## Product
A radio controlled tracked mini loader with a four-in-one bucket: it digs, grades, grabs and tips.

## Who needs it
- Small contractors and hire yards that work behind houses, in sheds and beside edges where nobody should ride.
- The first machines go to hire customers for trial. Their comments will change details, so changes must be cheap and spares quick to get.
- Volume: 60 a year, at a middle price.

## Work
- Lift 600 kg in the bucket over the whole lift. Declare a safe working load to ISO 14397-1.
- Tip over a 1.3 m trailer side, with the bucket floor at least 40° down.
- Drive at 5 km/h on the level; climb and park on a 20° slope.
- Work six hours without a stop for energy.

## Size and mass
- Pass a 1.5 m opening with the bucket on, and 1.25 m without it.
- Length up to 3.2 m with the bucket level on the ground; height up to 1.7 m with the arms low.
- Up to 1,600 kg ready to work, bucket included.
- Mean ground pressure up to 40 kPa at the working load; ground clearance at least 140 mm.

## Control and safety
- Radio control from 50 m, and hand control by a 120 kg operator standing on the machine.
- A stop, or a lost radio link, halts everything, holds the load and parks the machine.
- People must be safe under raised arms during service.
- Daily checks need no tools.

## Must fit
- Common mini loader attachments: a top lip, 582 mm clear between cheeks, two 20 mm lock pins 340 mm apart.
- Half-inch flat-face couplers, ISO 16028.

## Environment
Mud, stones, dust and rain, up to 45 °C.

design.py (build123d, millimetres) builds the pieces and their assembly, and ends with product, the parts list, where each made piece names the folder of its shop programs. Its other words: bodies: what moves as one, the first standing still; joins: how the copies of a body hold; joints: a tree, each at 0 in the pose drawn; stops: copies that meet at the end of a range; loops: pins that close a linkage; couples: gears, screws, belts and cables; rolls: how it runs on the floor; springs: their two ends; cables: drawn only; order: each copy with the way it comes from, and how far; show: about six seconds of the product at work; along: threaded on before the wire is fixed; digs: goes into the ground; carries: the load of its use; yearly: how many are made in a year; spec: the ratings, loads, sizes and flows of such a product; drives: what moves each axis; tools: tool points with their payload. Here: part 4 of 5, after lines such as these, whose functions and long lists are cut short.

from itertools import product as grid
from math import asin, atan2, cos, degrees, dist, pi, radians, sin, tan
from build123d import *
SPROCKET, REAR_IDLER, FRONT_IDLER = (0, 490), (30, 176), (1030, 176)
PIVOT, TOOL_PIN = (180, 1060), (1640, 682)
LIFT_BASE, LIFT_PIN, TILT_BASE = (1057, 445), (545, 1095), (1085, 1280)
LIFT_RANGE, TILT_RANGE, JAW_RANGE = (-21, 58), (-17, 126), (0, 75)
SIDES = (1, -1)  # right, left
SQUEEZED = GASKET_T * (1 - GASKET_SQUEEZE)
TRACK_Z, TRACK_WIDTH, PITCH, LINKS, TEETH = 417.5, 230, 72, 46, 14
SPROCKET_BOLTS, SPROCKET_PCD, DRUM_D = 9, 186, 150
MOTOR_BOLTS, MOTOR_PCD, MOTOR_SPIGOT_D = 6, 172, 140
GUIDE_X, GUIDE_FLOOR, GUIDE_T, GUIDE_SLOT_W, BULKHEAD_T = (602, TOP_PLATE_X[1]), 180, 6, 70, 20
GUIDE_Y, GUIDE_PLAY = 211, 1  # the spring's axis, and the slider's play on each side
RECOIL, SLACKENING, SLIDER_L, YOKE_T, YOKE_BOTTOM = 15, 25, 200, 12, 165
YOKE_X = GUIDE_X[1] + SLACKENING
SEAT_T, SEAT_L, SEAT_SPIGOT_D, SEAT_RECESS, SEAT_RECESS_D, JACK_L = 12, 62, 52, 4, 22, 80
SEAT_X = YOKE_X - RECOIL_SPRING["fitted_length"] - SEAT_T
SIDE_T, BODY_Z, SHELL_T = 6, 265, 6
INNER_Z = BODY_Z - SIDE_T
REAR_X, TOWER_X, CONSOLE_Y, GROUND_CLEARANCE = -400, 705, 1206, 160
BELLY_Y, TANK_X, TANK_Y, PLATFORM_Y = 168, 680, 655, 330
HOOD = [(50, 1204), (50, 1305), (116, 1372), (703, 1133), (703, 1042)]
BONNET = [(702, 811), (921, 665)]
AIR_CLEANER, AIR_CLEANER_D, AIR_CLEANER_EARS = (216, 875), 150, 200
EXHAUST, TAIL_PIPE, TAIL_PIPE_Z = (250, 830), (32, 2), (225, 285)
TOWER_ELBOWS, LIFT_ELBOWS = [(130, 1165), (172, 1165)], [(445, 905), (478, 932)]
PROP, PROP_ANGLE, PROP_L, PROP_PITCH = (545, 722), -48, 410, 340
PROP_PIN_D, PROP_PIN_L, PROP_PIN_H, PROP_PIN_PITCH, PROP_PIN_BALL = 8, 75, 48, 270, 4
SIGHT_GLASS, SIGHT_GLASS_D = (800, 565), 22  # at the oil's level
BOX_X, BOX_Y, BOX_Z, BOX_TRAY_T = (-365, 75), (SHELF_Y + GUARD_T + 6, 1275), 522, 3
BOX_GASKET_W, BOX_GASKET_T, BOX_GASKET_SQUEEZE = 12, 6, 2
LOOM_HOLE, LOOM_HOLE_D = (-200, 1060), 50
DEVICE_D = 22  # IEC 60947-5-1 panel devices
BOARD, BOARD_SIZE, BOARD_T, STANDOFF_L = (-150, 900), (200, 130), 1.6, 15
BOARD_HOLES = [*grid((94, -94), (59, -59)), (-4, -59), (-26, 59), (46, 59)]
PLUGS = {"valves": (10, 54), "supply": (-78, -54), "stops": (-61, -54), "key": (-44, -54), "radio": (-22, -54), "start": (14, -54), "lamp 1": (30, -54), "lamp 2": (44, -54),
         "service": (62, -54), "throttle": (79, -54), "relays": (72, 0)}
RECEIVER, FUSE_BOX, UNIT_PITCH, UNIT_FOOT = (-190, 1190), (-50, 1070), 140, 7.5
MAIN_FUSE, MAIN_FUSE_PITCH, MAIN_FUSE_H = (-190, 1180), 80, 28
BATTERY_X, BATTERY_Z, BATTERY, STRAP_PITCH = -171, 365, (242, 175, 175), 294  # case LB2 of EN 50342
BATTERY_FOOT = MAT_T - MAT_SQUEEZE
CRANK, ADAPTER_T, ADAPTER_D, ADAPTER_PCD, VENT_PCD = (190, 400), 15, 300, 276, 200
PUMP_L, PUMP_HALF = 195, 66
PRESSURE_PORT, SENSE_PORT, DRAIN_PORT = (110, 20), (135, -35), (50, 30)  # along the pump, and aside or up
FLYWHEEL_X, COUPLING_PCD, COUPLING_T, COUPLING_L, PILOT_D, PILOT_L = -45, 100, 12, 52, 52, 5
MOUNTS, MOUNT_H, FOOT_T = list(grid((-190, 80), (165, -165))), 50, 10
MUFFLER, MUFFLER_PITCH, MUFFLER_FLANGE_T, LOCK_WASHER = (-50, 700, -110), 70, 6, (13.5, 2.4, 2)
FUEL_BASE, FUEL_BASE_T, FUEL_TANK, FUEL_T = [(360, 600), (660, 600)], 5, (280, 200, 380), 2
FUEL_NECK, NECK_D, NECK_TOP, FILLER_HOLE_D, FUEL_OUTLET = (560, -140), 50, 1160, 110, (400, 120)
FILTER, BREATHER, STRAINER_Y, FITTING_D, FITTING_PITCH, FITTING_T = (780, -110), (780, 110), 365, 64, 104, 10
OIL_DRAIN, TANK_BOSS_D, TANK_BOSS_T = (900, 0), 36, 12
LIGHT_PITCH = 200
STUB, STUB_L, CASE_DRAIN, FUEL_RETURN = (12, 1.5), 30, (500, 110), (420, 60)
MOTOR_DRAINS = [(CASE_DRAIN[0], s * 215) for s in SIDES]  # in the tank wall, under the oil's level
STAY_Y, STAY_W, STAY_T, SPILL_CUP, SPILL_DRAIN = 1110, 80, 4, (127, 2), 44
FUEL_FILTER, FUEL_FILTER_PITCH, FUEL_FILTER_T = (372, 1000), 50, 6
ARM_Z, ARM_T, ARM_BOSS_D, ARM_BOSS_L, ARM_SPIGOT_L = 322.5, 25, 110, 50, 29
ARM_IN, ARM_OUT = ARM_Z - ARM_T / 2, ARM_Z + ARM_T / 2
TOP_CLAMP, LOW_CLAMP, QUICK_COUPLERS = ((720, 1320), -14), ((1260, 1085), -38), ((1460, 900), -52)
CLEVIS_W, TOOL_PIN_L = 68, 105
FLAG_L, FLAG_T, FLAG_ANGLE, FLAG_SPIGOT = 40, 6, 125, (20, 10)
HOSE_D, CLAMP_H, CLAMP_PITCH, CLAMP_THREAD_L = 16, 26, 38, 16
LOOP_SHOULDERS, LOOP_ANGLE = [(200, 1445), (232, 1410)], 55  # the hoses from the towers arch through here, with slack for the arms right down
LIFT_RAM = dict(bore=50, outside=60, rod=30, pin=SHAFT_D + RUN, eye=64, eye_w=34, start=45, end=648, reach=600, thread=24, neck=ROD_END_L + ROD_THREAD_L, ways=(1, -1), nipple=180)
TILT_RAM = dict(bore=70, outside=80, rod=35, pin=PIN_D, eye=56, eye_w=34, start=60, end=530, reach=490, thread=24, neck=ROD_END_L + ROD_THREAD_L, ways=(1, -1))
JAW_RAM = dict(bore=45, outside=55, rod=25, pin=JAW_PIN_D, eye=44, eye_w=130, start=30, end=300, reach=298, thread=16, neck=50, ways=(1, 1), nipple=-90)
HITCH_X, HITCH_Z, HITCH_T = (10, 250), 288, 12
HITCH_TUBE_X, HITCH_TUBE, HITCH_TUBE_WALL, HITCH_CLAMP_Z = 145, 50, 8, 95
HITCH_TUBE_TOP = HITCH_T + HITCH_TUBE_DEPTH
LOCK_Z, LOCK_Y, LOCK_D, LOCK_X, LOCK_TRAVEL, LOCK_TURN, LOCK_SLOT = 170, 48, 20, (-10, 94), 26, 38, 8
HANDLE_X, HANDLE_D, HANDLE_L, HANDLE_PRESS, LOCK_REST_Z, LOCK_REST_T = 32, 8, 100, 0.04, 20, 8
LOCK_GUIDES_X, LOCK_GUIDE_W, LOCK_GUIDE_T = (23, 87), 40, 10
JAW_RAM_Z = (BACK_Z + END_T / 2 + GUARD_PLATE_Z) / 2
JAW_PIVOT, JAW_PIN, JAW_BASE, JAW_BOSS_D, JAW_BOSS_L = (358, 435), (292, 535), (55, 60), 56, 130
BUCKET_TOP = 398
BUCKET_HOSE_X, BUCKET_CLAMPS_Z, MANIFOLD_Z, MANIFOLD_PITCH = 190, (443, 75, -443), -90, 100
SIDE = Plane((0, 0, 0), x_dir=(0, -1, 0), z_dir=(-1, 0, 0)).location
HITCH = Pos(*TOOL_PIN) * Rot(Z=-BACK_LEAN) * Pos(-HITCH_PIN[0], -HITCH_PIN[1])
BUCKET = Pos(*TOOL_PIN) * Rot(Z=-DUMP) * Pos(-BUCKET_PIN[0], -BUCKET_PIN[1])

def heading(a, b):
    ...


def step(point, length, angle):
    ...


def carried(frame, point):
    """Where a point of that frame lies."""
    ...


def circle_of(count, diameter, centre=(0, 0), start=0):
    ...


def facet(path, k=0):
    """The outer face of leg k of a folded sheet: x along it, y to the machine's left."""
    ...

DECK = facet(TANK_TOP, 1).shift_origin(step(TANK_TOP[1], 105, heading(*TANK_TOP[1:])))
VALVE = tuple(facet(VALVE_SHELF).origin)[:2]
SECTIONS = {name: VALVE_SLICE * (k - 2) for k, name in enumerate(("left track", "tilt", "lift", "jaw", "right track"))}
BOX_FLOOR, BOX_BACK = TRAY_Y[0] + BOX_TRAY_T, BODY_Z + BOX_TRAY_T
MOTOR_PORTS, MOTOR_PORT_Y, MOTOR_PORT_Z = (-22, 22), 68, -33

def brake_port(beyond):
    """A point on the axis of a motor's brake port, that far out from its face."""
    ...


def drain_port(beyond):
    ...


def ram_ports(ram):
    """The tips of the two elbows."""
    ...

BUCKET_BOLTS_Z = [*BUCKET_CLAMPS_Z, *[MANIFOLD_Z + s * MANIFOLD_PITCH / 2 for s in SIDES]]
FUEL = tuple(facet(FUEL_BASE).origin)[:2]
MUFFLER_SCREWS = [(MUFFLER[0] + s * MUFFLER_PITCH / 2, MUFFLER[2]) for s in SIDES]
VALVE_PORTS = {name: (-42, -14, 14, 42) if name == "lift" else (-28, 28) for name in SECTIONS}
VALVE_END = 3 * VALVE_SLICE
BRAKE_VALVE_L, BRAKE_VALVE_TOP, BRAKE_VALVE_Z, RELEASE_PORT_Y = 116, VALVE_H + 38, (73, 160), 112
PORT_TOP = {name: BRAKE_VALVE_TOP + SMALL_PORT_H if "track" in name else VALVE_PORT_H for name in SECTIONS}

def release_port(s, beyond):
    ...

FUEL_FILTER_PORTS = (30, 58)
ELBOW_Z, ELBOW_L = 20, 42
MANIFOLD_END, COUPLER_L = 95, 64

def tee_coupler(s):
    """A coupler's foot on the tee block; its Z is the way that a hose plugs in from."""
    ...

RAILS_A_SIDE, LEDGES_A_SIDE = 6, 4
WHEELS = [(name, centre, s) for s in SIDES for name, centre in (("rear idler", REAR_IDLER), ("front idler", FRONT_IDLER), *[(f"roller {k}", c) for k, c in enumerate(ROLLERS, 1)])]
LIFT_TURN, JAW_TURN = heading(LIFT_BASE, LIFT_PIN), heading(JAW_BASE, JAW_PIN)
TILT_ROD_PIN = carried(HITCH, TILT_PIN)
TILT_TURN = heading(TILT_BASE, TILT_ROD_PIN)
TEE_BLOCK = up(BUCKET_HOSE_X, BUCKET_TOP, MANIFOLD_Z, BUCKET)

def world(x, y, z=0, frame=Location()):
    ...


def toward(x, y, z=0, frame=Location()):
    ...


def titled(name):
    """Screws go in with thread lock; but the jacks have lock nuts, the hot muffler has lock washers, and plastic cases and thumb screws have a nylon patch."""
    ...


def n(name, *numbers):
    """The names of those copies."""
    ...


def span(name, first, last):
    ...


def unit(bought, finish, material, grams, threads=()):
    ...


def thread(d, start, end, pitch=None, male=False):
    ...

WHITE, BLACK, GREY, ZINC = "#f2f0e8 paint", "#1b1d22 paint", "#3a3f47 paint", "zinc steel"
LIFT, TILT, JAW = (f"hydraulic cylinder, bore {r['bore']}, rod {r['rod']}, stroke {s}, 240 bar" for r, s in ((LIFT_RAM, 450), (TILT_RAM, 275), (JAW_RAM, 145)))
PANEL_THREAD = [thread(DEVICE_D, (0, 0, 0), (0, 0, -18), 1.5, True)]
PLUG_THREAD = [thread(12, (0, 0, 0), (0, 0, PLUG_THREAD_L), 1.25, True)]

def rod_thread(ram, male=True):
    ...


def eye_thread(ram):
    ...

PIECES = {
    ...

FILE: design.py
    "Tilt cylinder rod": unit(TILT, "chrome", "steel", 3800, rod_thread(TILT_RAM)),
    "Jaw cylinder barrel": unit(JAW, GREY, "steel", 3500, eye_thread(JAW_RAM)),
    "Jaw cylinder rod": unit(JAW, "chrome", "steel", 1250, rod_thread(JAW_RAM)),
    "Rod clevis": unit("cylinder rod clevis M24 x 1.5, pin 30", GREY, "steel", 1200, [*rod_thread(LIFT_RAM, False), thread(8, (-FLAG_L, 0, CLEVIS_W / 2), (-FLAG_L, 0, CLEVIS_W / 2 - 14))]),
    "Rod eye": unit("cylinder rod eye M16 x 1.5, bushed for a 25 pin", GREY, "steel", 720, rod_thread(JAW_RAM, False) + eye_thread(JAW_RAM)),
    "Engine": unit("diesel engine, 3 cylinders, 0.9 L, 14.9 kW, with starter, 40 A alternator, fuel lift pump, stop solenoid, 1.5 A throttle actuator and senders", "#56616e paint", "cast iron", 72000,
                   [*[thread(10, (0, y, z), (-18, y, z)) for z, y in circle_of(6, ADAPTER_PCD)],
                    *[thread(10, (FLYWHEEL_X, y, z), (FLYWHEEL_X - 18, y, z)) for z, y in circle_of(3, COUPLING_PCD, start=90)],
                    *[thread(8, (x - CRANK[0], MUFFLER[1] - CRANK[1], z), (x - CRANK[0], MUFFLER[1] - CRANK[1] - 14, z)) for x, z in MUFFLER_SCREWS]]),
    "Engine mount": unit("anti-vibration mount 50 x 50, steel ends tapped M10", BLACK, "steel", 220, [thread(10, (0, 0, 0), (0, 0, 23)), thread(10, (0, 0, MOUNT_H), (0, 0, MOUNT_H - 19))]),
    "Coupling": unit("flywheel flange coupling with pilot, 9-tooth spline, 120 N m", "steel", "steel", 1700),
    "Pump": unit("axial piston pump 18 cm3, 280 bar, load sensing, torque limited to 40 N m, SAE A flange", GREY, "cast iron", 12900),
    "Valve bank": unit("load-sensing proportional valve bank, 5 sections, 240 bar, 12 V 1.5 A coils, with hand levers, load checks, port reliefs and dump valve; "
                       "both track sections with motor spool, double counterbalance valve, brake-release shuttle and 30 bar reducing valve", BLACK, "cast iron", 23600),
    "Radiator": unit("radiator 430 x 400 with fan ring and cap", BLACK, "aluminium", 4500),
    "Oil cooler": unit("oil cooler 400 x 210 with fan 12 V 60 W", BLACK, "aluminium", 5000),
    "Muffler": unit("spark-arresting muffler 110 x 260", "steel", "steel", 2800),
    "Air cleaner": unit("air cleaner 150 mm with dust valve", "black plastic", "PP", 1400),
    "Return filter": unit("tank-top return filter, 10 micron, 100 L/min", "aluminium", "aluminium", 1100),
    "Filler breather": unit("filler breather with dipstick", ZINC, "steel", 300),
    "Suction strainer": unit("flanged suction strainer, 125 micron", ZINC, "steel", 600),
    "Fuel cap": unit("vented push-in fuel cap 46", "black rubber", "rubber NBR", 70),
    "Fuel tap": unit("fuel tap M12 x 1.25 with strainer", "brass", "brass", 70, PLUG_THREAD),
    "Fuel filter": unit("diesel filter with water trap, 10 micron", "aluminium", "aluminium", 650),
    "Sight glass": unit("oil sight glass M22 x 1.5 with seal", "aluminium", "aluminium", 25, [thread(SIGHT_GLASS_D, (0, 0, 0), (0, 0, -9), 1.5, True)]),
    titled("Thumb screw"): unit("knurled thumb screw M8 x 12, DIN 464", "stainless steel", "stainless steel 304", 55, [thread(8, (0, 0, 0), (0, 0, -12), male=True)]),
    "Prop pin": unit(f"detent pin {PROP_PIN_D} x {PROP_PIN_L} with sprung ball and knob", ZINC, "steel", 42),
    "Box gasket": unit(f"self-adhesive closed-cell EPDM foam strip {BOX_GASKET_W} x {BOX_GASKET_T}", "black rubber", "foam", 20),
    "Drain plug": unit("magnetic drain plug M12 x 1.25", ZINC, "steel", 25, PLUG_THREAD),
    "Bonded seal": unit("bonded seal washer M6, steel with NBR lip", ZINC, "steel", 0.5),
    "Plug seal": unit("bonded seal washer M12, steel with NBR lip", ZINC, "steel", 1.5),
    "Lock washer": unit("wedge-lock washer pair M8, DIN 25201", "stainless steel", "stainless steel 316", 1.2),
    "Weld nut": unit("hexagon weld nut M8, DIN 929", "steel", "steel", 6, [thread(8, (0, 0, 0), (0, 0, 6.5))]),
    "Bulkhead elbow": unit("hydraulic bulkhead elbow M18 x 1.5, 315 bar", ZINC, "steel", 150, [thread(18, (0, 0, 0), (0, 0, -28), 1.5, True)]),
    "Bulkhead nut": unit("bulkhead lock nut M18 x 1.5", ZINC, "steel", 15, [thread(18, (0, 0, 0), (0, 0, 7), 1.5)]),
    "Grease nipple": unit("grease nipple M6, DIN 71412 A", ZINC, "steel", 3, [thread(6, (0, 0, 0), (0, 0, -5.5), male=True)]),
    "Hose clamp": unit("twin hose clamp 16, DIN 3015", "#4a505a plastic", "PP", 60),
    "Quick couplers": unit("pair of flat-face couplers, ISO 16028, half inch, on a bracket", ZINC, "steel", 800),
    "Tee block": unit("twin hydraulic tee with flat-face couplers, ISO 16028, half inch", ZINC, "steel", 1700),
    "Grommet": unit("grommet 50", "black rubber", "rubber EPDM", 15),
    "Battery": unit("lead-acid battery 12 V 60 Ah", "black plastic", "PP", 14000),
    "Radio receiver": unit("radio receiver 434 MHz, 12 V, IP65, with two safety contacts and its transmitter", "#e0a820 plastic", "PC", 450),
    "Fuse and relay box": unit("fuse and relay box 12 V 60 A, six fuses and six relays", "black plastic", "PA6", 500),
    "Main fuse": unit("fuse holder with bolt-down fuse 32 V 60 A", "black plastic", "PA6", 60),
    "Emergency stop button": unit("emergency stop switch 22 mm, two break contacts, 12 V 10 A, IP65", "#c0281e plastic", "PA6", 60, PANEL_THREAD),
    "Key switch": unit("key switch 22 mm, 12 V 15 A, four poles, off, hand, radio", "chrome", "zinc", 80, PANEL_THREAD),
    "Battery isolator": unit("lockable battery isolator switch 22 mm, 12 V 250 A", "#c0281e plastic", "PA6", 120, PANEL_THREAD),
    "Start button": unit("push button switch 22 mm with lamp, 12 V 0.3 W, IP65", "#d8d4c0 plastic", "PC", 35, PANEL_THREAD),
    "Throttle knob": unit("potentiometer 5 k with knob, 22 mm, IP65", "black plastic", "PA6", 35, PANEL_THREAD),
    "Pilot lamp": unit("pilot lamp 22 mm, 12 V 0.3 W", "#d8d4c0 plastic", "PC", 25, PANEL_THREAD),
    "Service socket": unit("service socket 22 mm with cap, 4 poles", "black plastic", "PA6", 30, PANEL_THREAD),
    "Antenna": unit("puck antenna 434 MHz", "black plastic", "PA6", 50, PANEL_THREAD),
    "Panel nut": unit("panel nut M22 x 1.5", "black plastic", "PA6", 4, [thread(DEVICE_D, (0, 0, 0), (0, 0, 6), 1.5)]),
    "Light bar": unit("LED work light 12 V 30 W, IP67", "#e8ecf0 plastic", "aluminium", 400, [thread(6, (0, s * LIGHT_PITCH / 2, 0), (0, s * LIGHT_PITCH / 2, 14)) for s in SIDES]),
}
PIECES["Jack plate"]["threads"] = [thread(20, (0, 0, 0), (0, 0, BULKHEAD_T), 2.5)]
PIECES["Tank boss"]["threads"] = [thread(12, (0, 0, 0), (0, 0, TANK_BOSS_T), 1.25)]
HANDS = (("right", 1, 1), ("left", 2, -1))  # name, copy number, sign of Z
RAISE, FORWARD_ROLL = toward(0, 0, 1), toward(0, 0, -1)


def flagged(pin_copy, k):
    return [pin_copy, *n("Pin flag", k), *n("Flag bolt", k), *n("Grease nipple", k) * (pin_copy.split()[0] != "Jaw")]


def wheel_copies(k):
    """The turning and the standing copies of wheel k, and its joint's name."""
    name, _, s = WHEELS[k - 1]
    number = sum(("idler" in w[0]) == ("idler" in name) for w in WHEELS[:k])
    turning = n("Idler hub", number) + n("Idler disc", number) if "idler" in name else n("Roller", number)
    ends = (2 * k - 1, 2 * k)
    standing = n("Axle", k) + n("Bearing inner ring", *ends) + n("Dirt guard", *ends) + n("Axle bolt", *ends)
    return turning + n("Bearing outer ring", *ends) + n("Wheel seal", *ends), standing, f"{'right' if s > 0 else 'left'} {name}"


BUCKET_BACK = [*n("Bucket back"), *n("Mouldboard"), *n("Heel blade"), *n("Mount lip"), *n("Mount ledge"), *span("Weld nut", 1, len(BUCKET_BOLTS_Z)),
               *[c for name in ("Bucket end", "Pocket web", "Cylinder guard", "Mount cheek", "Lifting ring") for c in n(name, 1, 2)]]
BODIES = {
    "frame": n("Belly"),
    "arms": [*n("Right arm"), *n("Left arm"), *n("Arm beam"), *n("Arm bar"), *n("Arm brow"), *n("Quick couplers"), *n("Hose clamp", 1, 2, 3), *n("Clamp bolt", 1, 2, 3, 7),
             *[c for name in ("Arm boss", "Tilt lug", "Tip boss", "Tip bridge", "Tip lug", "Pin bush") for c in n(name, 1, 2)], *span("Pivot bush", 1, 4), *n("Grease nipple", 7, 8),
             *flagged("Clevis pin-3", 3), *flagged("Tool pin-1", 5), *flagged("Tool pin-2", 6)],
    "tool": [*n("Tool plate"), *n("Tool ear", 1, 2), *n("Tool tube"), *n("Tool lug"), *span("Lock guide", 1, 4), *n("Lock rest", 1, 2), *n("Lock spring", 1, 2), *n("Pin bush", 3, 4, 5), *BUCKET_BACK,
             *n("Hose clamp", 4, 5, 6, 7), *n("Tee block"), *n("Clamp bolt", 4, 5, 6, 8, 9, 10), *[c for k in range(1, 5) for c in flagged(f"Jaw pin-{k}", 6 + k)]],
    "jaw": [*n("Jaw floor"), *n("Cutting edge"), *n("Jaw side", 1, 2), *span("Jaw ear", 1, 4), *n("Jaw boss", 1, 2), *span("Jaw bush", 1, 4), *n("Grease nipple", 9, 10),
            *flagged("Jaw rod pin-1", 11), *flagged("Jaw rod pin-2", 12)],
    "tilt barrel": n("Tilt cylinder barrel"),
    "tilt rod": [*n("Tilt cylinder rod"), *n("Rod clevis", 3), *flagged("Clevis pin-4", 4)],
    **{wheel_copies(k)[2]: wheel_copies(k)[0] for k in range(1, len(WHEELS) + 1)},
}


def hinge(name, on, moves, point, axis=RAISE, **more):
    return {"name": name, "type": "hinge", "on": on, "moves": moves, "at": point, "axis": axis, **more}


def slide(name, on, moves, point, axis, limits, **more):
    return {"name": name, "type": "slide", "on": on, "moves": moves, "at": point, "axis": axis, "range": limits, **more}


def stroke(base, pin_point, centre, limits):
    """How far a cylinder shortens and lengthens while its pin swings about that centre."""
    lengths = [dist(base, step(centre, dist(centre, pin_point), heading(centre, pin_point) + a)) - dist(base, pin_point) for a in limits]
    return [round(min(lengths) - 0.2, 1), round(max(lengths) + 0.2, 1)]


def along(angle, frame=Location()):
    return toward(*step((0, 0), 1, angle), 0, frame)


RAISED = {"lift": 20}
JOINTS = [
    hinge("lift", "frame", "arms", world(*PIVOT), range=list(LIFT_RANGE), after={"tilt": 110}),
    hinge("tilt", "arms", "tool", world(*TOOL_PIN), range=list(TILT_RANGE), after=RAISED),
    hinge("jaw", "tool", "jaw", world(*JAW_PIVOT, 0, BUCKET), range=list(JAW_RANGE), after=RAISED),
    hinge("tilt cylinder", "arms", "tilt barrel", world(*TILT_BASE)),
    slide("tilt stroke", "tilt barrel", "tilt rod", world(*TILT_ROD_PIN), along(TILT_TURN), stroke(TILT_BASE, TILT_ROD_PIN, TOOL_PIN, TILT_RANGE)),
    *[hinge(wheel_copies(k)[2], wheel_copies(k)[2].split()[0] + " yoke" if "front" in name else "frame", wheel_copies(k)[2], world(*centre, s * TRACK_Z), FORWARD_ROLL)
      for k, (name, centre, s) in enumerate(WHEELS, 1)],
]
LOOPS = [{"between": ["tilt rod", "tool"], "at": world(*TILT_ROD_PIN), "axis": RAISE}]
STOPS = [{"joint": "lift", "at": LIFT_RANGE[0], "between": ["Right arm-1", "Nose guard-1"]}, {"joint": "jaw", "at": 0, "between": ["Jaw floor-1", "Heel blade-1"]},
         *[{"joint": "tilt", "at": end, "between": ["Tool ear-1", "Tip bridge-1"]} for end in TILT_RANGE]]
COUPLES, SPRINGS = [], []

for hand, k, s in HANDS:
    BODIES |= {
        f"{hand} sprocket": [*n("Track motor hub", k), *n("Sprocket", k), *span("Sprocket bolt", (k - 1) * SPROCKET_BOLTS + 1, k * SPROCKET_BOLTS)],
        f"{hand} yoke": [*n("Yoke slider", k), *n("Yoke plate", k), *n("Recoil stop", k), *n("Yoke arm", 2 * k - 1, 2 * k), *wheel_copies(5 * k - 3)[1]],
        f"{hand} lift barrel": [*n("Lift cylinder barrel", k), *n("Grease nipple", 10 + k)],
        f"{hand} lift rod": [*n("Lift cylinder rod", k), *n("Rod clevis", k), *flagged(f"Clevis pin-{k}", k)],
        f"{hand} jaw barrel": [*n("Jaw cylinder barrel", k), *n("Grease nipple", 12 + k)],
        f"{hand} jaw rod": [*n("Jaw cylinder rod", k), *n("Rod eye", k), *n("Grease nipple", 14 + k)],
        f"{hand} lock": [*n("Lock pin", k), *n("Lock handle", k)],
    }
    JOINTS[:0] = [slide(f"{hand} recoil", "frame", f"{hand} yoke", world(YOKE_X, GUIDE_Y, s * TRACK_Z), toward(-1, 0), [0, RECOIL])]
    JOINTS += [
        hinge(f"{hand} track", "frame", f"{hand} sprocket", world(*SPROCKET, s * TRACK_Z), FORWARD_ROLL),
        hinge(f"{hand} lift cylinder", "frame", f"{hand} lift barrel", world(*LIFT_BASE, s * ARM_Z)),
        slide(f"{hand} lift stroke", f"{hand} lift barrel", f"{hand} lift rod", world(*LIFT_PIN, s * ARM_Z), along(LIFT_TURN), stroke(LIFT_BASE, LIFT_PIN, PIVOT, LIFT_RANGE)),
        hinge(f"{hand} jaw cylinder", "tool", f"{hand} jaw barrel", world(*JAW_BASE, s * JAW_RAM_Z, BUCKET)),
        slide(f"{hand} jaw stroke", f"{hand} jaw barrel", f"{hand} jaw rod", world(*JAW_PIN, s * JAW_RAM_Z, BUCKET), along(JAW_TURN, BUCKET), stroke(JAW_BASE, JAW_PIN, JAW_PIVOT, JAW_RANGE)),
        slide(f"{hand} lock", "tool", f"{hand} lock", world(HANDLE_X, LOCK_Y, s * LOCK_Z, HITCH), along(0, HITCH), {"slide": [0, LOCK_TRAVEL], "turn": [-LOCK_TURN, LOCK_TURN]},
              type="turn-slide", after={f"{hand} lock.slide": LOCK_TRAVEL}),
    ]
    LOOPS += [{"between": [f"{hand} lift rod", "arms"], "at": world(*LIFT_PIN, s * ARM_Z), "axis": RAISE},
              {"between": [f"{hand} jaw rod", "jaw"], "at": world(*JAW_PIN, s * JAW_RAM_Z, BUCKET), "axis": RAISE}]
    STOPS += [{"joint": f"{hand} recoil", "at": 0, "between": [f"Yoke plate-{k}", *n("Tie bolt", k)]},
              {"joint": f"{hand} recoil", "at": RECOIL, "between": [f"Recoil stop-{k}", f"Spring seat-{k}"]},
              {"joint": f"{hand} lock.slide", "at": 0, "between": [f"Lock handle-{k}", f"Lock guide-{2 * k - 1}"]},
              {"joint": f"{hand} lock.slide", "at": LOCK_TRAVEL, "between": [f"Lock pin-{k}", "Tool tube-1"]}]
    COUPLES += [{"follows": f"{hand} {end} idler", "drive": f"{hand} track", "between": [f"Idler disc-{2 * k - i}", f"Sprocket-{k}"], "belt": f"Track-{k}"} for i, end in enumerate(("front", "rear"))]
    SPRINGS += [{"copy": f"Recoil spring-{k}", "from": ["frame", world(SEAT_X + SEAT_T, GUIDE_Y, s * TRACK_Z)], "to": [f"{hand} yoke", world(YOKE_X, GUIDE_Y, s * TRACK_Z)]},
                {"copy": f"Lock spring-{k}", "from": ["tool", world(LOCK_GUIDES_X[1] - LOCK_GUIDE_T / 2, LOCK_Y, s * LOCK_Z, HITCH)],
                 "to": [f"{hand} lock", world(HANDLE_X + HANDLE_D / 2, LOCK_Y, s * LOCK_Z, HITCH)]}]


def joined(how, base, *others):
    return [[other, base, how] for other in others]


def rails_on(k):
    return span("Cover rail", RAILS_A_SIDE * (k - 1) + 1, RAILS_A_SIDE * k) + span("Ledge", LEDGES_A_SIDE * (k - 1) + 1, LEDGES_A_SIDE * k)


BOXES = ("Control", "Battery")
PINS = [*span("Clevis pin", 1, 4), *n("Tool pin", 1, 2), *span("Jaw pin", 1, 4), *n("Jaw rod pin", 1, 2)]
# All welds are MIG. The tanks' seams are continuous and leak tested; the blades are stitched from both sides by turns, so that they stay straight.
JOINS = [
    *joined("weld", "Belly-1", "Tank wall-1", "Platform-1", "Tank boss-1"), ["Tail pipe-1", "Left side-1", "weld"], *joined("weld", "Tank top-1", "Tank wall-1", "Belly-1"),
    *joined("weld", "Fuel tank shell-1", "Fuel tank floor-1", "Fuel neck-1"), ["Tank boss-2", "Fuel tank floor-1", "weld"], ["Fuel cap-1", "Fuel neck-1", "press"],
    *joined("weld", "Neck stay-1", "Fuel neck-1", "Spill cup-1", "Hose stub-3"), *joined("weld", "Tank wall-1", *n("Hose stub", 1, 4, 5)), ["Hose stub-2", "Fuel tank shell-1", "weld"],
    ["Adapter dowel-1", "Engine-1", "press"], *[[f"Pin flag-{k}", copy, "weld"] for k, copy in enumerate(PINS, 1)],
    ["Battery mat-1", "Battery tray-1", "glue"], *joined("press", "Control tray-1", *span("Standoff", 1, len(BOARD_HOLES)), *span("Tray nut", 1, 4)),
    *joined("press", "Battery tray-1", *span("Tray nut", 5, 10)), *joined("press", "Control box-1", *span("Plate nut", 1, 4)),
    *joined("weld", "Tool plate-1", "Tool tube-1", "Tool lug-1", *n("Tool ear", 1, 2), *span("Lock guide", 1, 4), *n("Lock rest", 1, 2)),
    ["Tool lug-1", "Tool tube-1", "weld"], ["Pin bush-5", "Tool lug-1", "press"],
    *joined("weld", "Bucket back-1", "Mouldboard-1", "Heel blade-1", "Mount lip-1", "Mount ledge-1", *n("Mount cheek", 1, 2), *n("Lifting ring", 1, 2), *span("Weld nut", 1, len(BUCKET_BOLTS_Z))),
    ["Mouldboard-1", "Heel blade-1", "weld"], ["Cutting edge-1", "Jaw floor-1", "weld"],
]
for (hand, k, s), side, arm_copy in zip(HANDS, ("Right side-1", "Left side-1"), ("Right arm-1", "Left arm-1")):
    pair = (2 * k - 1, 2 * k)
    inner, outer = n("Inner cheek", k) + n("Frame cheek", k)
    JOINS += [
        *joined("weld", side, "Belly-1", "Tank top-1", "Tank wall-1", "Nose guard-1", "Platform-1", *n("Shaft sleeve", 1, 2), *n("Cross tube", 1, 2), *n("Shaft boss", *pair), *n("Post", k),
                *n("Shelf", k), *n("Motor doubler", k), *rails_on(k)),
        [f"Box gasket-{k}", side, "glue"], *joined("weld", f"{BOXES[k - 1]} box-1", f"Box floor-{k}", f"{BOXES[k - 1]} box roof-1"),
        *joined("weld", f"Service prop-{k}", *n("Prop saddle", *pair)), *joined("snap", f"Service prop-{k}", *n("Prop pin", *pair)),
        *joined("weld", f"Post-{k}", *n("Hip guard", k)),
        *joined("weld", inner, *n("Cross tube", 1, 2), *n("Yoke guide", k), *n("Frame top", k)), *joined("weld", outer, *n("Yoke guide", k), *n("Frame top", k)),
        *joined("weld", f"Jack plate-{k}", inner, outer, f"Yoke guide-{k}"), *joined("weld", f"Yoke plate-{k}", *n("Yoke slider", k), *n("Recoil stop", k), *n("Yoke arm", *pair)),
        *joined("weld", f"Fuel tank end-{k}", "Fuel tank shell-1", "Fuel tank floor-1"),
        *joined("weld", arm_copy, "Arm beam-1", "Arm bar-1", "Arm brow-1", *n("Arm boss", k), *n("Tip boss", k), *n("Tip bridge", k)),
        [f"Tip lug-{k}", f"Tip bridge-{k}", "weld"], [f"Tilt lug-{k}", "Arm beam-1", "weld"],
        *joined("press", f"Arm boss-{k}", *n("Pivot bush", *pair)), [f"Pin bush-{k}", arm_copy, "press"], [f"Pin bush-{k + 2}", f"Tool ear-{k}", "press"],
        [f"Tool ear-{k}", "Tool tube-1", "weld"], [f"Lock handle-{k}", f"Lock pin-{k}", "press"],
        *joined("weld", f"Bucket end-{k}", "Bucket back-1", "Mouldboard-1", "Heel blade-1", *n("Pocket web", k)), [f"Cylinder guard-{k}", f"Pocket web-{k}", "weld"],
        [f"Mount cheek-{k}", "Mount lip-1", "weld"], *joined("weld", f"Jaw side-{k}", "Jaw floor-1", "Cutting edge-1", f"Jaw ear-{2 * k}"),
        *joined("weld", f"Jaw boss-{k}", *n("Jaw side", k), *n("Jaw ear", *pair)), *joined("press", f"Jaw boss-{k}", *n("Jaw bush", *pair)),
        *[[f"Idler disc-{i}", f"Idler hub-{i}", "weld"] for i in pair],
    ]
for k in range(1, len(WHEELS) + 1):
    JOINS += joined("press", wheel_copies(k)[0][0], *wheel_copies(k)[0][-4:]) + joined("press", f"Axle-{k}", *n("Bearing inner ring", 2 * k - 1, 2 * k))


# ---------------------------------------------------------------- order of assembly
def put(names, way=None, travel=1500, frame=Location(), **more):
    names = [names] if isinstance(names, str) else names
    return {"put": names, **({"from": toward(*way, frame=frame), "travel": travel} if way else {}), **more}


def group(name, *steps):
    return {"group": name, "steps": list(steps)}


def normal(plane, sign=1):
    return tuple(plane.z_dir * sign)


ABOVE, BELOW, FRONT, BEHIND = (0, 1, 0), (0, -1, 0), (1, 0, 0), (-1, 0, 0)
SCREW = 45


def pinned(pin_copy, k, s):
    _, flag, bolt, *nipple = flagged(pin_copy, k)
    return [group(pin_copy.lower(), put(pin_copy), put(flag, (0, 0, s), SCREW), *[put(copy, (0, 0, -s), SCREW) for copy in nipple]),
            put("@" + pin_copy.lower(), (0, 0, s), 160), put(bolt, (0, 0, s), SCREW)]


def side_panel(hand, k, s):
    pair = (2 * k - 1, 2 * k)
    return group(f"{hand} panel", put(f"{hand.title()} side-1"), put(rails_on(k) + n("Motor doubler", k), (0, 0, -s), 100),
                 put(n("Shaft boss", *pair) + n("Post", k) + n("Shelf", k), (0, 0, s), 200), put(n("Hip guard", k), (0, 0, s), 200))


def track_frame(hand, k, s):
    inner, outer = n("Inner cheek", k) + n("Frame cheek", k)
    return group(f"{hand} track frame", put(n("Yoke guide", k)), put(n("Jack plate", k), ABOVE, 100), put(inner, (0, 0, -s), 100), put(outer, (0, 0, s), 100), put(n("Frame top", k), ABOVE, 100))


def wheel(k):
    turning, _, name = wheel_copies(k)
    steps = [put(turning[0]), *[put(disc, (0, 0, 1), 100) for disc in turning[1:-4]], put(n("Axle", k), (0, 0, 1), 130)]
    for end, s in ((2 * k - 1, 1), (2 * k, -1)):
        steps += [put(n("Bearing inner ring", end) + n("Bearing outer ring", end), (0, 0, s), SCREW), *[put(n(name, end), (0, 0, s), SCREW) for name in ("Wheel seal", "Dirt guard")]]
    return group(name, *steps)


def axle_bolts(*wheels):
    return [put(n("Axle bolt", *[2 * k - (s > 0) for k in wheels]), (0, 0, s), SCREW) for s in SIDES]


def undercarriage(hand, k, s):
    first, pair, side = 5 * k - 4, (2 * k - 1, 2 * k), (0, 0, s)
    fixed = (first, first + 2, first + 3, first + 4)
    return [
        group(f"{hand} jack", put(n("Jack screw", k)), put(n("Jack lock nut", k), FRONT, 100)), put(f"@{hand} jack", BEHIND, 110),
        *[wheel(i) for i in range(first, first + 5)], *[put("@" + wheel_copies(i)[2], BELOW, 320) for i in fixed], *axle_bolts(*fixed),
        group(f"{hand} yoke", put(n("Yoke plate", k)), put(n("Recoil stop", k), BEHIND, 100), put(n("Yoke slider", k), BEHIND, 200), put(n("Yoke arm", pair[0]), (0, 0, -s), 100), put(n("Yoke arm", pair[1]), side, 100),
              put(n("Recoil spring", k), BEHIND, 250), put(n("Spring seat", k), BEHIND, 100), put(n("Tie bolt", k), FRONT, 200),  # while a press holds the spring down
              put(f"@{hand} front idler", FRONT, 300), *axle_bolts(first + 1)),
        put(f"@{hand} yoke", FRONT, 600),
        put(n("Track motor case", k) + n("Track motor hub", k), side, 400), put(span("Motor bolt", (k - 1) * MOTOR_BOLTS + 1, k * MOTOR_BOLTS), path=[toward(0, 0, -100 * s), toward(0, 1000)]),
        put(n("Sprocket", k), side, 200), put(span("Sprocket bolt", (k - 1) * SPROCKET_BOLTS + 1, k * SPROCKET_BOLTS), side, 60),
        put(n("Track", k), in_place="wound"),  # an endless band, levered over the wheels while the jack is slack
        put(f"{hand.title()} track cover-1", side, 200), put(span("Track cover bolt", 3 * k - 2, 3 * k), ABOVE, 20),
    ]


def cylinder(name, k, end, angle, frame=Location(), nipples=(), nipple_turn=0):
    return group(f"{name} {k}", put(n(f"{name} barrel", k) + n(f"{name} rod", k)), put(end, (*step((0, 0), 1, angle), 0), SCREW, frame),
                 *[put(n("Grease nipple", i), (*step((0, 0), 1, angle + nipple_turn), 0), SCREW, frame) for i in nipples])


def service_prop(k, s):
    pair, across_it = (2 * k - 1, 2 * k), step((0, 0), s, PROP_ANGLE + 90)
    return [group(f"prop {k}", put(n("Service prop", k)), put(n("Prop saddle", *pair), (0, 0, s), 100), put(n("Prop pin", *pair), (*across_it, 0), 100)),
            put(f"@prop {k}", (0, 0, s), 100), put(n("Thumb screw", 7 + 2 * k, 8 + 2 * k), (0, 0, s), 80)]


def lifted_in(names, s):
    """Over a tray's lip."""
    return put(names, path=[toward(0, 45), toward(0, 0, 300 * s)])


ORDER = [
    *[side_panel(*h) for h in HANDS], *[track_frame(*h) for h in HANDS],
    put("Belly-1"), put("Tank boss-1", BELOW, SCREW), put("@right panel", (0, 0, 1), 300), put(n("Shaft sleeve", 1, 2), (0, 0, -1), 600), put("@left panel", (0, 0, -1), 300),
    group("tank wall", put("Tank wall-1"), put(n("Hose stub", 1, 4, 5), BEHIND, SCREW)),
    put("@tank wall", ABOVE, 1100), put("Tank top-1", path=[toward(0, 8), toward(600, 0)]), put("Tail pipe-1", (0, 0, -1), 100), put(n("Cross tube", 1, 2), (0, 0, 1), 800), put("Nose guard-1", (1, 1, 0), 300), put("Platform-1", BEHIND, 400),
    *[put(f"@{hand} track frame", (0, 0, s), 300) for hand, _, s in HANDS],
    *[step_ for h in HANDS for step_ in undercarriage(*h)],
    put("Fitting gasket-3", BEHIND, SCREW), put("Suction strainer-1", BEHIND, 170), put(n("Bonded seal", 5, 6), BEHIND, SCREW), put(n("Tank fitting bolt", 5, 6), BEHIND, SCREW),
    put(n("Fitting gasket", 1, 2), ABOVE, SCREW), put(["Return filter-1", "Filler breather-1"], ABOVE, 250), put(span("Bonded seal", 1, 4), ABOVE, SCREW), put(span("Tank fitting bolt", 1, 4), ABOVE, SCREW),
    put("Hatch gasket-1", normal(DECK), 100), put("Tank hatch-1", normal(DECK), 100), put(span("Bonded seal", 7, 10), normal(DECK), SCREW), put(span("Hatch screw", 1, 4), normal(DECK), SCREW),
    put("Plug seal-1", BELOW, SCREW), put("Drain plug-1", BELOW, SCREW), put("Sight glass-1", (0, 0, -1), 20),
    group("power pack", put("Engine-1"), put(span("Engine mount", 1, 4), BELOW, 100), put(span("Mount bolt", 5, 8), ABOVE, SCREW),
          put("Coupling-1", FRONT, 100), put(span("Coupling bolt", 1, 3), FRONT, 100), put("Adapter dowel-1", FRONT, SCREW), put("Pump adapter-1", FRONT, 100), put(span("Adapter bolt", 1, 6), FRONT, SCREW),
          put("Pump-1", FRONT, 100), put(n("Pump bolt", 1, 2), FRONT, SCREW), put("Muffler-1", ABOVE, 200),
          put(n("Lock washer", 1, 2), ABOVE, SCREW), put(n("Muffler bolt", 1, 2), ABOVE, SCREW)),
    put("@power pack", path=[toward(0, 175), toward(-1300, 0)]), put(span("Mount bolt", 1, 4), BELOW, SCREW),
    put("Radiator-1", path=[toward(-13, 0), toward(0, 1000)]), put(span("Radiator bolt", 1, 4), BEHIND, 100),
    group("fuel tank", put("Fuel tank shell-1"), *[put(n("Fuel tank end", k), (0, 0, s), 100) for _, k, s in HANDS], put("Fuel tank floor-1", BELOW, 100), put("Fuel neck-1", ABOVE, 100),
          put("Hose stub-2", ABOVE, SCREW), put("Neck stay-1", ABOVE, 100), put("Hose stub-3", BELOW, SCREW), put("Spill cup-1", ABOVE, 100),
          put("Tank boss-2", BELOW, SCREW), put("Plug seal-2", BELOW, SCREW), put("Fuel tap-1", BELOW, SCREW)),
    put("@fuel tank", path=[toward(-130, 0), toward(0, 900)]), put(span("Ledge bolt", 5, 8), path=[toward(0, 300), toward(-100, 0), toward(0, 700)]),
    put(n("Stay bolt", 1, 2), (0, 0, 1), 20), put("Fuel filter-1", (0, 0, -1), 100), put(n("Filter bolt", 1, 2), (0, 0, -1), SCREW),
    put("Valve shelf-1", ABOVE, 500), put(span("Ledge bolt", 1, 4), ABOVE, SCREW), put("Valve bank-1", ABOVE, 500), put(span("Valve bolt", 1, 4), ABOVE, SCREW),
    put("Oil cooler-1", FRONT, 600), put("Air cleaner-1", (0, 0, 1), 400), put(n("Air cleaner bolt", 1, 2), (0, 0, 1), SCREW),
    put("Data plate-1", (0, 0, 1), 100), put(span("Plate screw", 1, 4), (0, 0, 1), SCREW),
    *[step_ for _, k, s in HANDS for step_ in (put(span("Bulkhead elbow", 4 * k - 3, 4 * k), (0, 0, s), 100), put(span("Bulkhead nut", 4 * k - 3, 4 * k), (0, 0, -s), SCREW),
                                                *service_prop(k, s), put(span("Blanking screw", 3 * k - 2, 3 * k) + n("Box gasket", k), (0, 0, s), 20))],
    group("control tray", put("Control tray-1"), put(span("Standoff", 1, len(BOARD_HOLES)), (0, 0, -1), SCREW), put("Driver board-1", (0, 0, 1), 300), put(span("Board screw", 1, len(BOARD_HOLES)), (0, 0, 1), SCREW),
          put(span("Tray nut", 1, 4), (0, 0, -1), SCREW)),
    group("battery tray", put("Battery tray-1"), put(span("Tray nut", 5, 8), (0, 0, 1), SCREW), put(n("Tray nut", 9, 10), BELOW, SCREW)),
    put("@control tray", (0, 0, 1), 400), put("@battery tray", (0, 0, -1), 400),
    *[step_ for _, k, s in HANDS for step_ in (put(span("Tray bolt", 4 * k - 3, 4 * k), (0, 0, s), SCREW), put(n("Grommet", k), (0, 0, s), SCREW))],
    put(["Radio receiver-1", "Fuse and relay box-1"], (0, 0, 1), 300), put(span("Unit screw", 1, 4), (0, 0, 1), SCREW), put("Main fuse-1", (0, 0, -1), 300), put(n("Unit screw", 5, 6), (0, 0, -1), SCREW),
    lifted_in("Battery mat-1", -1), lifted_in("Battery-1", -1), lifted_in("Battery strap-1", -1), put(n("Strap screw", 1, 2), ABOVE, SCREW),
    group("control box", put("Control box-1"), put(span("Plate nut", 1, 4), (0, 0, -1), SCREW), put("Box floor-1", BELOW, SCREW), put("Control box roof-1", ABOVE, SCREW),
          put("Antenna-1", ABOVE, 100), put("Panel nut-9", BELOW, 60),
          put(["Emergency stop button-1", "Key switch-1", "Start button-1", *n("Pilot lamp", 1, 2), "Service socket-1", "Data plate-2"], (0, 0, 1), 100),
          put(span("Panel nut", 1, 6), (0, 0, -1), 60), put(span("Plate screw", 5, 8), (0, 0, 1), SCREW)),
    group("battery box", put("Battery box-1"), put("Box floor-2", BELOW, SCREW), put("Battery box roof-1", ABOVE, SCREW),
          put(["Emergency stop button-2", "Battery isolator-1"], (0, 0, -1), 100), put(n("Panel nut", 7, 8), (0, 0, 1), 60)),
    put("@control box", (0, 0, 1), 400), put(span("Box screw", 1, 4), (0, 0, 1), SCREW), put("@battery box", (0, 0, -1), 400), put(span("Box screw", 5, 8), (0, 0, -1), SCREW),
    put("Cylinder shaft-1", (0, 0, 1), 800), put(n("Shaft set screw", 2, 4), BEHIND, SCREW),
    *[step_ for _, k, s in HANDS for step_ in (cylinder("Lift cylinder", k, n("Rod clevis", k), LIFT_TURN, nipples=[10 + k], nipple_turn=LIFT_RAM["nipple"]), put(f"@Lift cylinder {k}", (0, 0, s), 300),
                                                put(n("Shaft cap", k + 2), (0, 0, s), SCREW), put(n("Cap bolt", k + 2), (0, 0, s), SCREW))],
    put("Grille-1", FRONT, 600), put(span("Cover screw", 1, 4), FRONT, SCREW), put("Bonnet-1", normal(facet(BONNET)), 400), put(span("Cover screw", 5, 8), normal(facet(BONNET)), SCREW),
    group("console", put("Console-1"), put("Throttle knob-1", ABOVE, 100), put("Panel nut-10", BELOW, 60)),
    put("@console", ABOVE, 300), put(span("Cover screw", 9, 12), ABOVE, SCREW), put("Rear door-1", BEHIND, 400), put(span("Thumb screw", 5, 8), BEHIND, SCREW),
    group("hood", put("Hood-1"), put("Light bar-1", FRONT, 100), put(n("Light screw", 1, 2), BEHIND, SCREW)),
    put("@hood", ABOVE, 400), put(span("Thumb screw", 1, 4), normal(facet(HOOD, 2)), SCREW), put("Fuel cap-1", ABOVE, 100),
    *[group(f"{hand} arm", put(f"{hand.title()} arm-1"), put(n("Arm boss", k), (0, 0, s), 100), put(n("Tip boss", k) + n("Tip bridge", k), (0, 0, -s), 100), put(n("Tip lug", k), (0, 0, -s), 100))
      for hand, k, s in HANDS],
    cylinder("Tilt cylinder", 1, n("Rod clevis", 3), TILT_TURN),
    group("arms", put("Arm beam-1"), *[put(n("Tilt lug", k), (0, 0, s), 320) for _, k, s in HANDS], put("@right arm", (0, 0, 1), 200), put(["Arm bar-1", "Arm brow-1"], (0, 0, -1), 700),
          put("@left arm", (0, 0, -1), 200), *[put(n("Pivot bush", 2 * k - 1) + n("Pin bush", k), (0, 0, -s), 100) for _, k, s in HANDS],
          *[put(n("Pivot bush", 2 * k), (0, 0, s), 100) for _, k, s in HANDS], put(n("Grease nipple", 7, 8), FRONT, SCREW),
          *[put(name, (0, 0, -1), 100) for name in (*n("Hose clamp", 1, 2), "Quick couplers-1", *n("Clamp bolt", 1, 2, 7))], put("Hose clamp-3", (0, 0, 1), 100), put(n("Clamp bolt", 3), (0, 0, 1), SCREW),
          put("@Tilt cylinder 1", (*step((0, 0), 1, TILT_TURN), 0), 1000), *pinned("Clevis pin-3", 3, -1)),
    put("@arms", ABOVE, 1000), put("Pivot shaft-1", (0, 0, 1), 900), put(n("Shaft set screw", 1, 3), FRONT, SCREW),
    *[step_ for _, k, s in HANDS for step_ in (put(n("Shaft cap", k), (0, 0, s), SCREW), put(n("Cap bolt", k), (0, 0, s), SCREW), *pinned(f"Clevis pin-{k}", k, s))],
    *[group(f"{hand} jaw end", put(n("Jaw boss", k)), put(n("Jaw side", k), (0, 0, s), 100), *[put(ear, (0, 0, -s), 130) for ear in n("Jaw ear", 2 * k, 2 * k - 1)])
      for hand, k, s in HANDS],
    *[cylinder("Jaw cylinder", k, n("Rod eye", k), JAW_TURN, BUCKET, nipples=[12 + k, 14 + k], nipple_turn=-JAW_RAM["nipple"]) for k in (1, 2)],
    group("jaw", put("Jaw floor-1"), put("Cutting edge-1", FRONT, 100, BUCKET), *[put(f"@{hand} jaw end", ABOVE, 100, BUCKET) for hand, _, _ in HANDS],
          put(n("Jaw bush", 1, 3), (0, 0, 1), SCREW), put(n("Jaw bush", 2, 4), (0, 0, -1), SCREW), put(n("Grease nipple", 9, 10), FRONT, SCREW, BUCKET),
          *[step_ for _, k, s in HANDS for step_ in (put(f"@Jaw cylinder {k}", (*step((0, 0), 1, JAW_TURN + 90), 0), 300, BUCKET), *pinned(f"Jaw rod pin-{k}", 10 + k, s))]),
    group("tool plate", put("Tool plate-1"), put("Tool tube-1", ABOVE, 100, HITCH), put(n("Tool lug") + n("Tool ear", 1, 2) + span("Lock guide", 1, 4) + n("Lock rest", 1, 2), ABOVE, 200, HITCH),
          put(n("Pin bush", 3, 5), (0, 0, 1), SCREW), put("Pin bush-4", (0, 0, -1), SCREW), put(n("Lock spring", 1, 2), ABOVE, 100, HITCH)),
    group("bucket", put("Bucket back-1"), put(span("Weld nut", 1, len(BUCKET_BOLTS_Z)), BELOW, SCREW, BUCKET), put("Heel blade-1", FRONT, 200, BUCKET), put("Mouldboard-1", FRONT, 300, BUCKET),
          *[put(n(name, k), (0, 0, s), 200) for name in ("Bucket end", "Pocket web", "Cylinder guard") for _, k, s in HANDS],
          put(["Mount lip-1", "Mount ledge-1", *n("Lifting ring", 1, 2)], ABOVE, 100, HITCH), put(n("Mount cheek", 1, 2), ABOVE, 100, HITCH),
          put("@jaw", (*step((0, 0), 1, JAW_TURN), 0), 700, BUCKET), *[step_ for _, k, s in HANDS for i in (k, k + 2) for step_ in pinned(f"Jaw pin-{i}", 6 + i, s)],
          put(n("Hose clamp", 4, 5, 6) + n("Tee block"), ABOVE, 200, BUCKET), put(n("Clamp bolt", 4, 5, 6, 8, 9), ABOVE, SCREW, BUCKET),
          put("@tool plate", (*step((0, 0), 1, 158), 0), 400, HITCH, turn={"at": world(HITCH_X[1], HITCH_T, 0, HITCH), "axis": RAISE, "angle": -20}),
          put(n("Lock pin", 1, 2), BEHIND, 150, HITCH), *[put(n("Lock handle", k), path=[toward(0, 0, -75 * s), toward(0, 300, 0, HITCH)]) for _, k, s in HANDS]),
    put("@bucket", (1, -1, 0), 400), *pinned("Tool pin-1", 5, 1), *pinned("Tool pin-2", 6, -1), *pinned("Clevis pin-4", 4, 1),
    put("Hose clamp-7", ABOVE, 100, HITCH), put(n("Clamp bolt", 10), ABOVE, SCREW, HITCH),
]


# ---------------------------------------------------------------- hoses and wiring
def run(d, finish, *legs):
    """A hose or cable. Each leg (body, points) is fast to that body, and has its corners rounded; between legs it flexes."""
    through = []
    for body, points in legs:
        points = [Vector(p) for p in points]
        ways = [(b - a).normalized() for a, b in zip(points, points[1:])]
        marks = [(points[0], ways[0])]
        for corner, way_in, way_out in zip(points[1:], ways, ways[1:]):
            back = 3.1 * d * tan(radians(way_in.get_angle(way_out)) / 2)
            marks += [(corner - way_in * back, way_in), (corner + way_out * back, way_out)]
        through += [[body, world(*p), toward(*way)] for p, way in [*marks, (points[-1], ways[-1])]]
    return {"d": d, "finish": finish, "through": through}


def hose(d, *points):
    return run(d, RUBBER, ("frame", points))


def wire(d, *points, finish="black plastic"):
    return run(d, finish, ("frame", points))


def moved(frame, *points):
    return [carried(frame, p) for p in points]


def valve_port(section, k):
    return VALVE[0] + VALVE_PORTS[section][k], VALVE[1] + PORT_TOP[section], SECTIONS[section]


def clamped(clamp, lane, s, before=30, after=30, pitch=CLAMP_PITCH):
    """Two points on the line of one hose through a clamp on an arm."""
    centre = step(clamp[0], lane * pitch / 2, clamp[1] + 90)
    return [(*step(centre, length, clamp[1]), s * (ARM_IN - CLAMP_H / 2)) for length in (-before, after)]


def elbow_tip(point, angle, s, beyond):
    return [(*step(point, ELBOW_L + length, angle), s * (BODY_Z + ELBOW_Z)) for length in (0, beyond)]


RUBBER, RED = "black rubber", "#b02018 plastic"
ELBOW_IN, PUMP_X, PUMP_TOP, INLET_X = BODY_Z - 28, CRANK[0] + ADAPTER_T, CRANK[1] + PUMP_HALF, VALVE[0] + 80
PRESSURE_X, SENSE_X, DRAIN_X = (PUMP_X + port[0] for port in (PRESSURE_PORT, SENSE_PORT, DRAIN_PORT))
FILTER_IN, FILTER_OUT = ([(FUEL_FILTER[0] - x, FUEL_FILTER[1], INNER_Z - z) for x in (42, 68)] for z in FUEL_FILTER_PORTS[::-1])
SPILL_Z = FUEL_NECK[1] - SPILL_DRAIN
LOW_INLET, HIGH_INLET, COIL_PLUG_Y, FILTER_PORT_Y = VALVE[1] + 28, VALVE[1] + 62, VALVE[1] + 90, TANK_Y + SQUEEZED + 32
TILT_FRAME = Pos(*TILT_BASE) * Rot(Z=TILT_TURN)
SMALL_HOSE_D, RELEASE_Y, MOTOR_HOSE_Z = 10, VALVE[1] + RELEASE_PORT_Y, BODY_Z + MOTOR_PORT_Z
# The left motor is the right one turned round, so its brake hose comes down behind the work hoses, and the right one's before them
BRAKE_WAYS = {"right": [(20, RELEASE_Y, VALVE_END), (85, RELEASE_Y, MOTOR_HOSE_Z)], "left": [(-105, RELEASE_Y, -VALVE_END), (-105, 1000, -MOTOR_HOSE_Z), (-80, 950, -MOTOR_HOSE_Z)]}
HOSES = [
    hose(38, (TANK_X - SHELL_T - SQUEEZED - 24, STRAINER_Y, 0), (620, STRAINER_Y, 0), (530, CRANK[1], 0), (PUMP_X + PUMP_L + 20, CRANK[1], 0)),  # suction
    hose(22, (PRESSURE_X, PUMP_TOP + 14, PRESSURE_PORT[1]), (PRESSURE_X, LOW_INLET, PRESSURE_PORT[1]), (190, LOW_INLET, -VALVE_END), (INLET_X, LOW_INLET, -VALVE_END)),  # pump to valve bank
    hose(12, (SENSE_X, PUMP_TOP + 38, SENSE_PORT[1]), (SENSE_X, HIGH_INLET, SENSE_PORT[1]), (250, HIGH_INLET, -VALVE_END), (INLET_X, HIGH_INLET, -VALVE_END)),  # load sensing
    hose(12, *[(DRAIN_X, CRANK[1] + DRAIN_PORT[1], z) for z in (PUMP_HALF + 8, 115)], (560, *CASE_DRAIN), (TANK_X - SHELL_T - STUB_L, *CASE_DRAIN)),  # the pump's case drain
    hose(22, (INLET_X, HIGH_INLET, VALVE_END), (400, HIGH_INLET, VALVE_END), (520, 996, 165), (624, 996, 165)),  # return to the cooler
    hose(21, (668, 804, FILTER[1]), (668, FILTER_PORT_Y, FILTER[1]), (FILTER[0] - 44, FILTER_PORT_Y, FILTER[1])),  # cooler to filter
    hose(8, (FUEL_OUTLET[0] - 24, 572, FUEL_OUTLET[1]), *[(FILTER_IN[1][0], 572, z) for z in (FUEL_OUTLET[1], FILTER_IN[1][2])], *FILTER_IN[::-1]),  # fuel: tap to filter
    hose(8, *FILTER_OUT, (FILTER_OUT[1][0], 540, FILTER_OUT[1][2]), (130, 500, 135), (-25, 500, 135)),  # filter to engine
    hose(10, (-25, 520, 114), (90, 535, 114), (230, 700, 85), (340, 885, FUEL_RETURN[1]), *[(FUEL_RETURN[0], y, FUEL_RETURN[1]) for y in (885, FUEL[1] + FUEL_TANK[1] + STUB_L)]),  # leak-off
    hose(12, *[(FUEL_NECK[0], y, SPILL_Z) for y in (STAY_Y - STAY_T - STUB_L, 830)], (340, 830, SPILL_Z), (340, 300, SPILL_Z), (480, 240, 0), (480, GROUND_CLEARANCE, 0)),  # spill cup
    hose(26, (-314, 830, 0), (-225, 830, 0), (-225, 725, 0)),  # coolant
    hose(26, (-314, 450, 150), (-230, 450, 150), (-230, 535, 150)),
    hose(38, (AIR_CLEANER[0] - 68, AIR_CLEANER[1], 160), (-100, AIR_CLEANER[1], 160), (-100, 700, 160)),  # air
    run(TAIL_PIPE[0], "stainless steel", ("frame", [(135, EXHAUST[1], -20), (*EXHAUST, -20), (*EXHAUST, -TAIL_PIPE_Z[0])])),  # flexible exhaust
]

for hand, k, s in HANDS:
    loop_section, lift_frame, jaw_frame = ("jaw" if s > 0 else "tilt"), Pos(*LIFT_BASE, s * ARM_Z) * Rot(Z=LIFT_TURN), BUCKET * Pos(*JAW_BASE, s * JAW_RAM_Z) * Rot(Z=JAW_TURN)
    motor_frame = Pos(*SPROCKET, s * BODY_Z) * Rot(Y=180 * (s < 0))
    HOSES += [hose(SMALL_HOSE_D, carried(Pos(*VALVE), release_port(s, 0)), *BRAKE_WAYS[hand], *moved(motor_frame, brake_port(38), brake_port(0))),  # brake release
              hose(SMALL_HOSE_D, *moved(motor_frame, drain_port(0), drain_port(44)), *[(x, *MOTOR_DRAINS[k - 1]) for x in (190, TANK_X - SHELL_T - STUB_L)])]  # the motor's case drain
    for i in (0, 1):
        lane = 1 - 2 * i
        x, y, z = valve_port(f"{hand} track", i)
        motor = (MOTOR_PORTS[1 - i], SPROCKET[1] + MOTOR_PORT_Y - 8, s * (BODY_Z + MOTOR_PORT_Z))
        HOSES.append(hose(20, (x, y, z), (x, 1165 - 35 * i, z), (motor[0], 1165 - 35 * i, motor[2]), motor))
        x, y, z = valve_port(loop_section, i)
        elbow = TOWER_ELBOWS[1 - i]
        HOSES.append(hose(HOSE_D, (x, y, z), (x, 1165 - 40 * i, z), (*elbow, z + 42 * s * i), (*elbow, s * ELBOW_IN)))
        x, y, z = valve_port("lift", 2 * i + k - 1)
        elbow, level = LIFT_ELBOWS[1 - i], 1184 - 23 * (2 * i + k - 1)
        HOSES.append(hose(HOSE_D, (x, y, z), (x, level, z), (elbow[0], level, z), (*elbow, 50 * s), (*elbow, s * ELBOW_IN)))
        port = ram_ports(LIFT_RAM)[i]
        HOSES.append(run(HOSE_D, RUBBER, ("frame", elbow_tip(LIFT_ELBOWS[i], PROP_ANGLE, s, 150)),
                         (f"{hand} lift barrel", moved(lift_frame, (255 + 110 * i, 10, -45 * s), (215 + 175 * i, -52, -45 * s), (150 + 330 * i, port[1], 0), port))))
        shoulder = [(*step(LOOP_SHOULDERS[i], length, LOOP_ANGLE), s * (BODY_Z + ELBOW_Z)) for length in (-5, 5)]
        loop = [("frame", elbow_tip(TOWER_ELBOWS[i], 90, s, 40)), ("frame", shoulder)]
        if s > 0:
            way_in = [*clamped(TOP_CLAMP, lane, s, after=300), *clamped(LOW_CLAMP, lane, s, 70, 70), *clamped(QUICK_COUPLERS, lane, s, 100, -42, 46)]
            HOSES.append(run(HOSE_D, RUBBER, *loop, ("arms", way_in)))
            # On over the tool plate to the bucket's couplers, where they are unplugged when it is changed
            start, corner = clamped(QUICK_COUPLERS, lane, s, -42, 80, 46)
            y, z = HITCH_TUBE_TOP + CLAMP_H / 2, HITCH_CLAMP_Z + lane * CLAMP_PITCH / 2
            plug = [carried(SIDE.inverse() * TEE_BLOCK * tee_coupler(lane), (0, 0, COUPLER_L + length)) for length in (70, 0)]
            HOSES.append(run(HOSE_D, RUBBER, ("arms", [start, corner, (corner[0] + 30, corner[1] - 12, 195)]),
                             ("tool", [*moved(HITCH, (HITCH_TUBE_X - 25, y, z), (HITCH_TUBE_X + 70, y, z)), *moved(BUCKET, (85 - 13 * i, 525 - 35 * i, z)), *plug])))
        else:
            port = ram_ports(TILT_RAM)[1 - i]
            behind_beam = [*clamped(TOP_CLAMP, lane, s, after=95), (835, 1150, -130 - 30 * i), (870, 1045, -55 - 25 * i), (990, 1025, -55 - 25 * i)]
            along_barrel = [(215, -150, -60), (215, port[1], 0)] if i else [(290, -120, -40), (385, port[1], 0)]
            HOSES.append(run(HOSE_D, RUBBER, *loop, ("arms", behind_beam), ("tilt barrel", moved(TILT_FRAME, *along_barrel, port))))
        x, y = BUCKET_HOSE_X + lane * CLAMP_PITCH / 2, BUCKET_TOP + CLAMP_H / 2
        port = ram_ports(JAW_RAM)[i]
        bend = [(x, y, s * (JAW_RAM_Z - 30))] + [carried(BUCKET.inverse() * jaw_frame, p) for p in ((200, -port[1], -30 * s), (135, -port[1], 0))] if i == 0 else [(x, y, s * JAW_RAM_Z)]
        HOSES.append(run(HOSE_D, "#1e3a2c rubber" if i == 0 else RUBBER, ("tool", moved(BUCKET, (x, y, MANIFOLD_Z + s * MANIFOLD_END), *bend, carried(BUCKET.inverse() * jaw_frame, (port[0] + 14, -port[1], 0)))),
                         (f"{hand} jaw barrel", moved(jaw_frame, (port[0] + 2, -port[1], 0), (port[0], -port[1], 0)))))

# Supply: one 12 V rail from the 60 Ah battery and the 40 A alternator, through the isolator. Every lead has a return core, by the fuse box and the engine loom to the engine block.
#   starter, 150 A: battery, isolator, starter post (25 mm2); battery minus to the engine block, and a strap from there to the frame
#   fuse and relay box: from the isolator through the 60 A main fuse. The key works two of its relays, for the board and the fan, 5 A; the board works the other four
#     by the relay lead: stop solenoid, starter solenoid and glow plugs (engine loom) and the light, 2.5 A, whose lead has a plug under the hood
#   driver board, 10 A: from the fuse box; it makes 5 V, 0.1 A for its controller
#   key switch: at radio it feeds the receiver, and the controller reads that feed as the mode; at hand the receiver is dead, and the key bridges its two safety contacts
#   coil rail, 10 A: the board's 12 V through two 16 A relays in series. Each has a stop channel of its own through both stop buttons and the receiver, one on the plus side
#     and one on the minus side, so that a short between them blows the fuse. The controller reads both contacts back, and arms the first relay only at the start button
#     or the transmitter's start, and only if both had opened
#   ten proportional coils, 1.5 A each and five at a time, the dump valve and the throttle actuator, 1.5 A: the board's low-side switches, by the valve loom and its branch
#     to the engine; the throttle follows the knob on the console at hand, and the transmitter at radio
#   the relays of stop solenoid and starter hang on the coil rail, so that a stop also shuts off the fuel; the motors' brakes need no coil, and close as the track spools centre
#   oil pressure and coolant senders: engine loom, fuse box, board inputs; start button, two lamps and the service socket: board
DEVICE_BACK, TERMINAL_Z = BOX_Z - 42, BODY_Z + STANDOFF_L + BOARD_T + 12
FUSE_TOP, RECEIVER_TOP, POST_TOP, POST_Z = BOX_BACK + 60, BOX_BACK + 45, BOX_FLOOR + BATTERY_FOOT + BATTERY[1] + 18, 40 - BATTERY_Z


def loom(dx, dy, *depths):
    """Points on a line through the grommets."""
    return [(LOOM_HOLE[0] + dx, LOOM_HOLE[1] + dy, z) for z in depths]


def from_fuses(dx, dy, z):
    return [(FUSE_BOX[0] + dx, FUSE_BOX[1] + dy, depth) for depth in (FUSE_TOP, z)]


def from_main_fuse(dx, z):
    return [(MAIN_FUSE[0] + dx, MAIN_FUSE[1], depth) for depth in (-BOX_BACK - MAIN_FUSE_H, z)]


def to_board(plug, z):
    return [(BOARD[0] + PLUGS[plug][0], BOARD[1] + PLUGS[plug][1], depth) for depth in (z, TERMINAL_Z)]


def from_device(point, z, dx=0):
    return [(point[0] + dx, point[1], depth) for depth in (DEVICE_BACK * (1 if z > 0 else -1), z)]
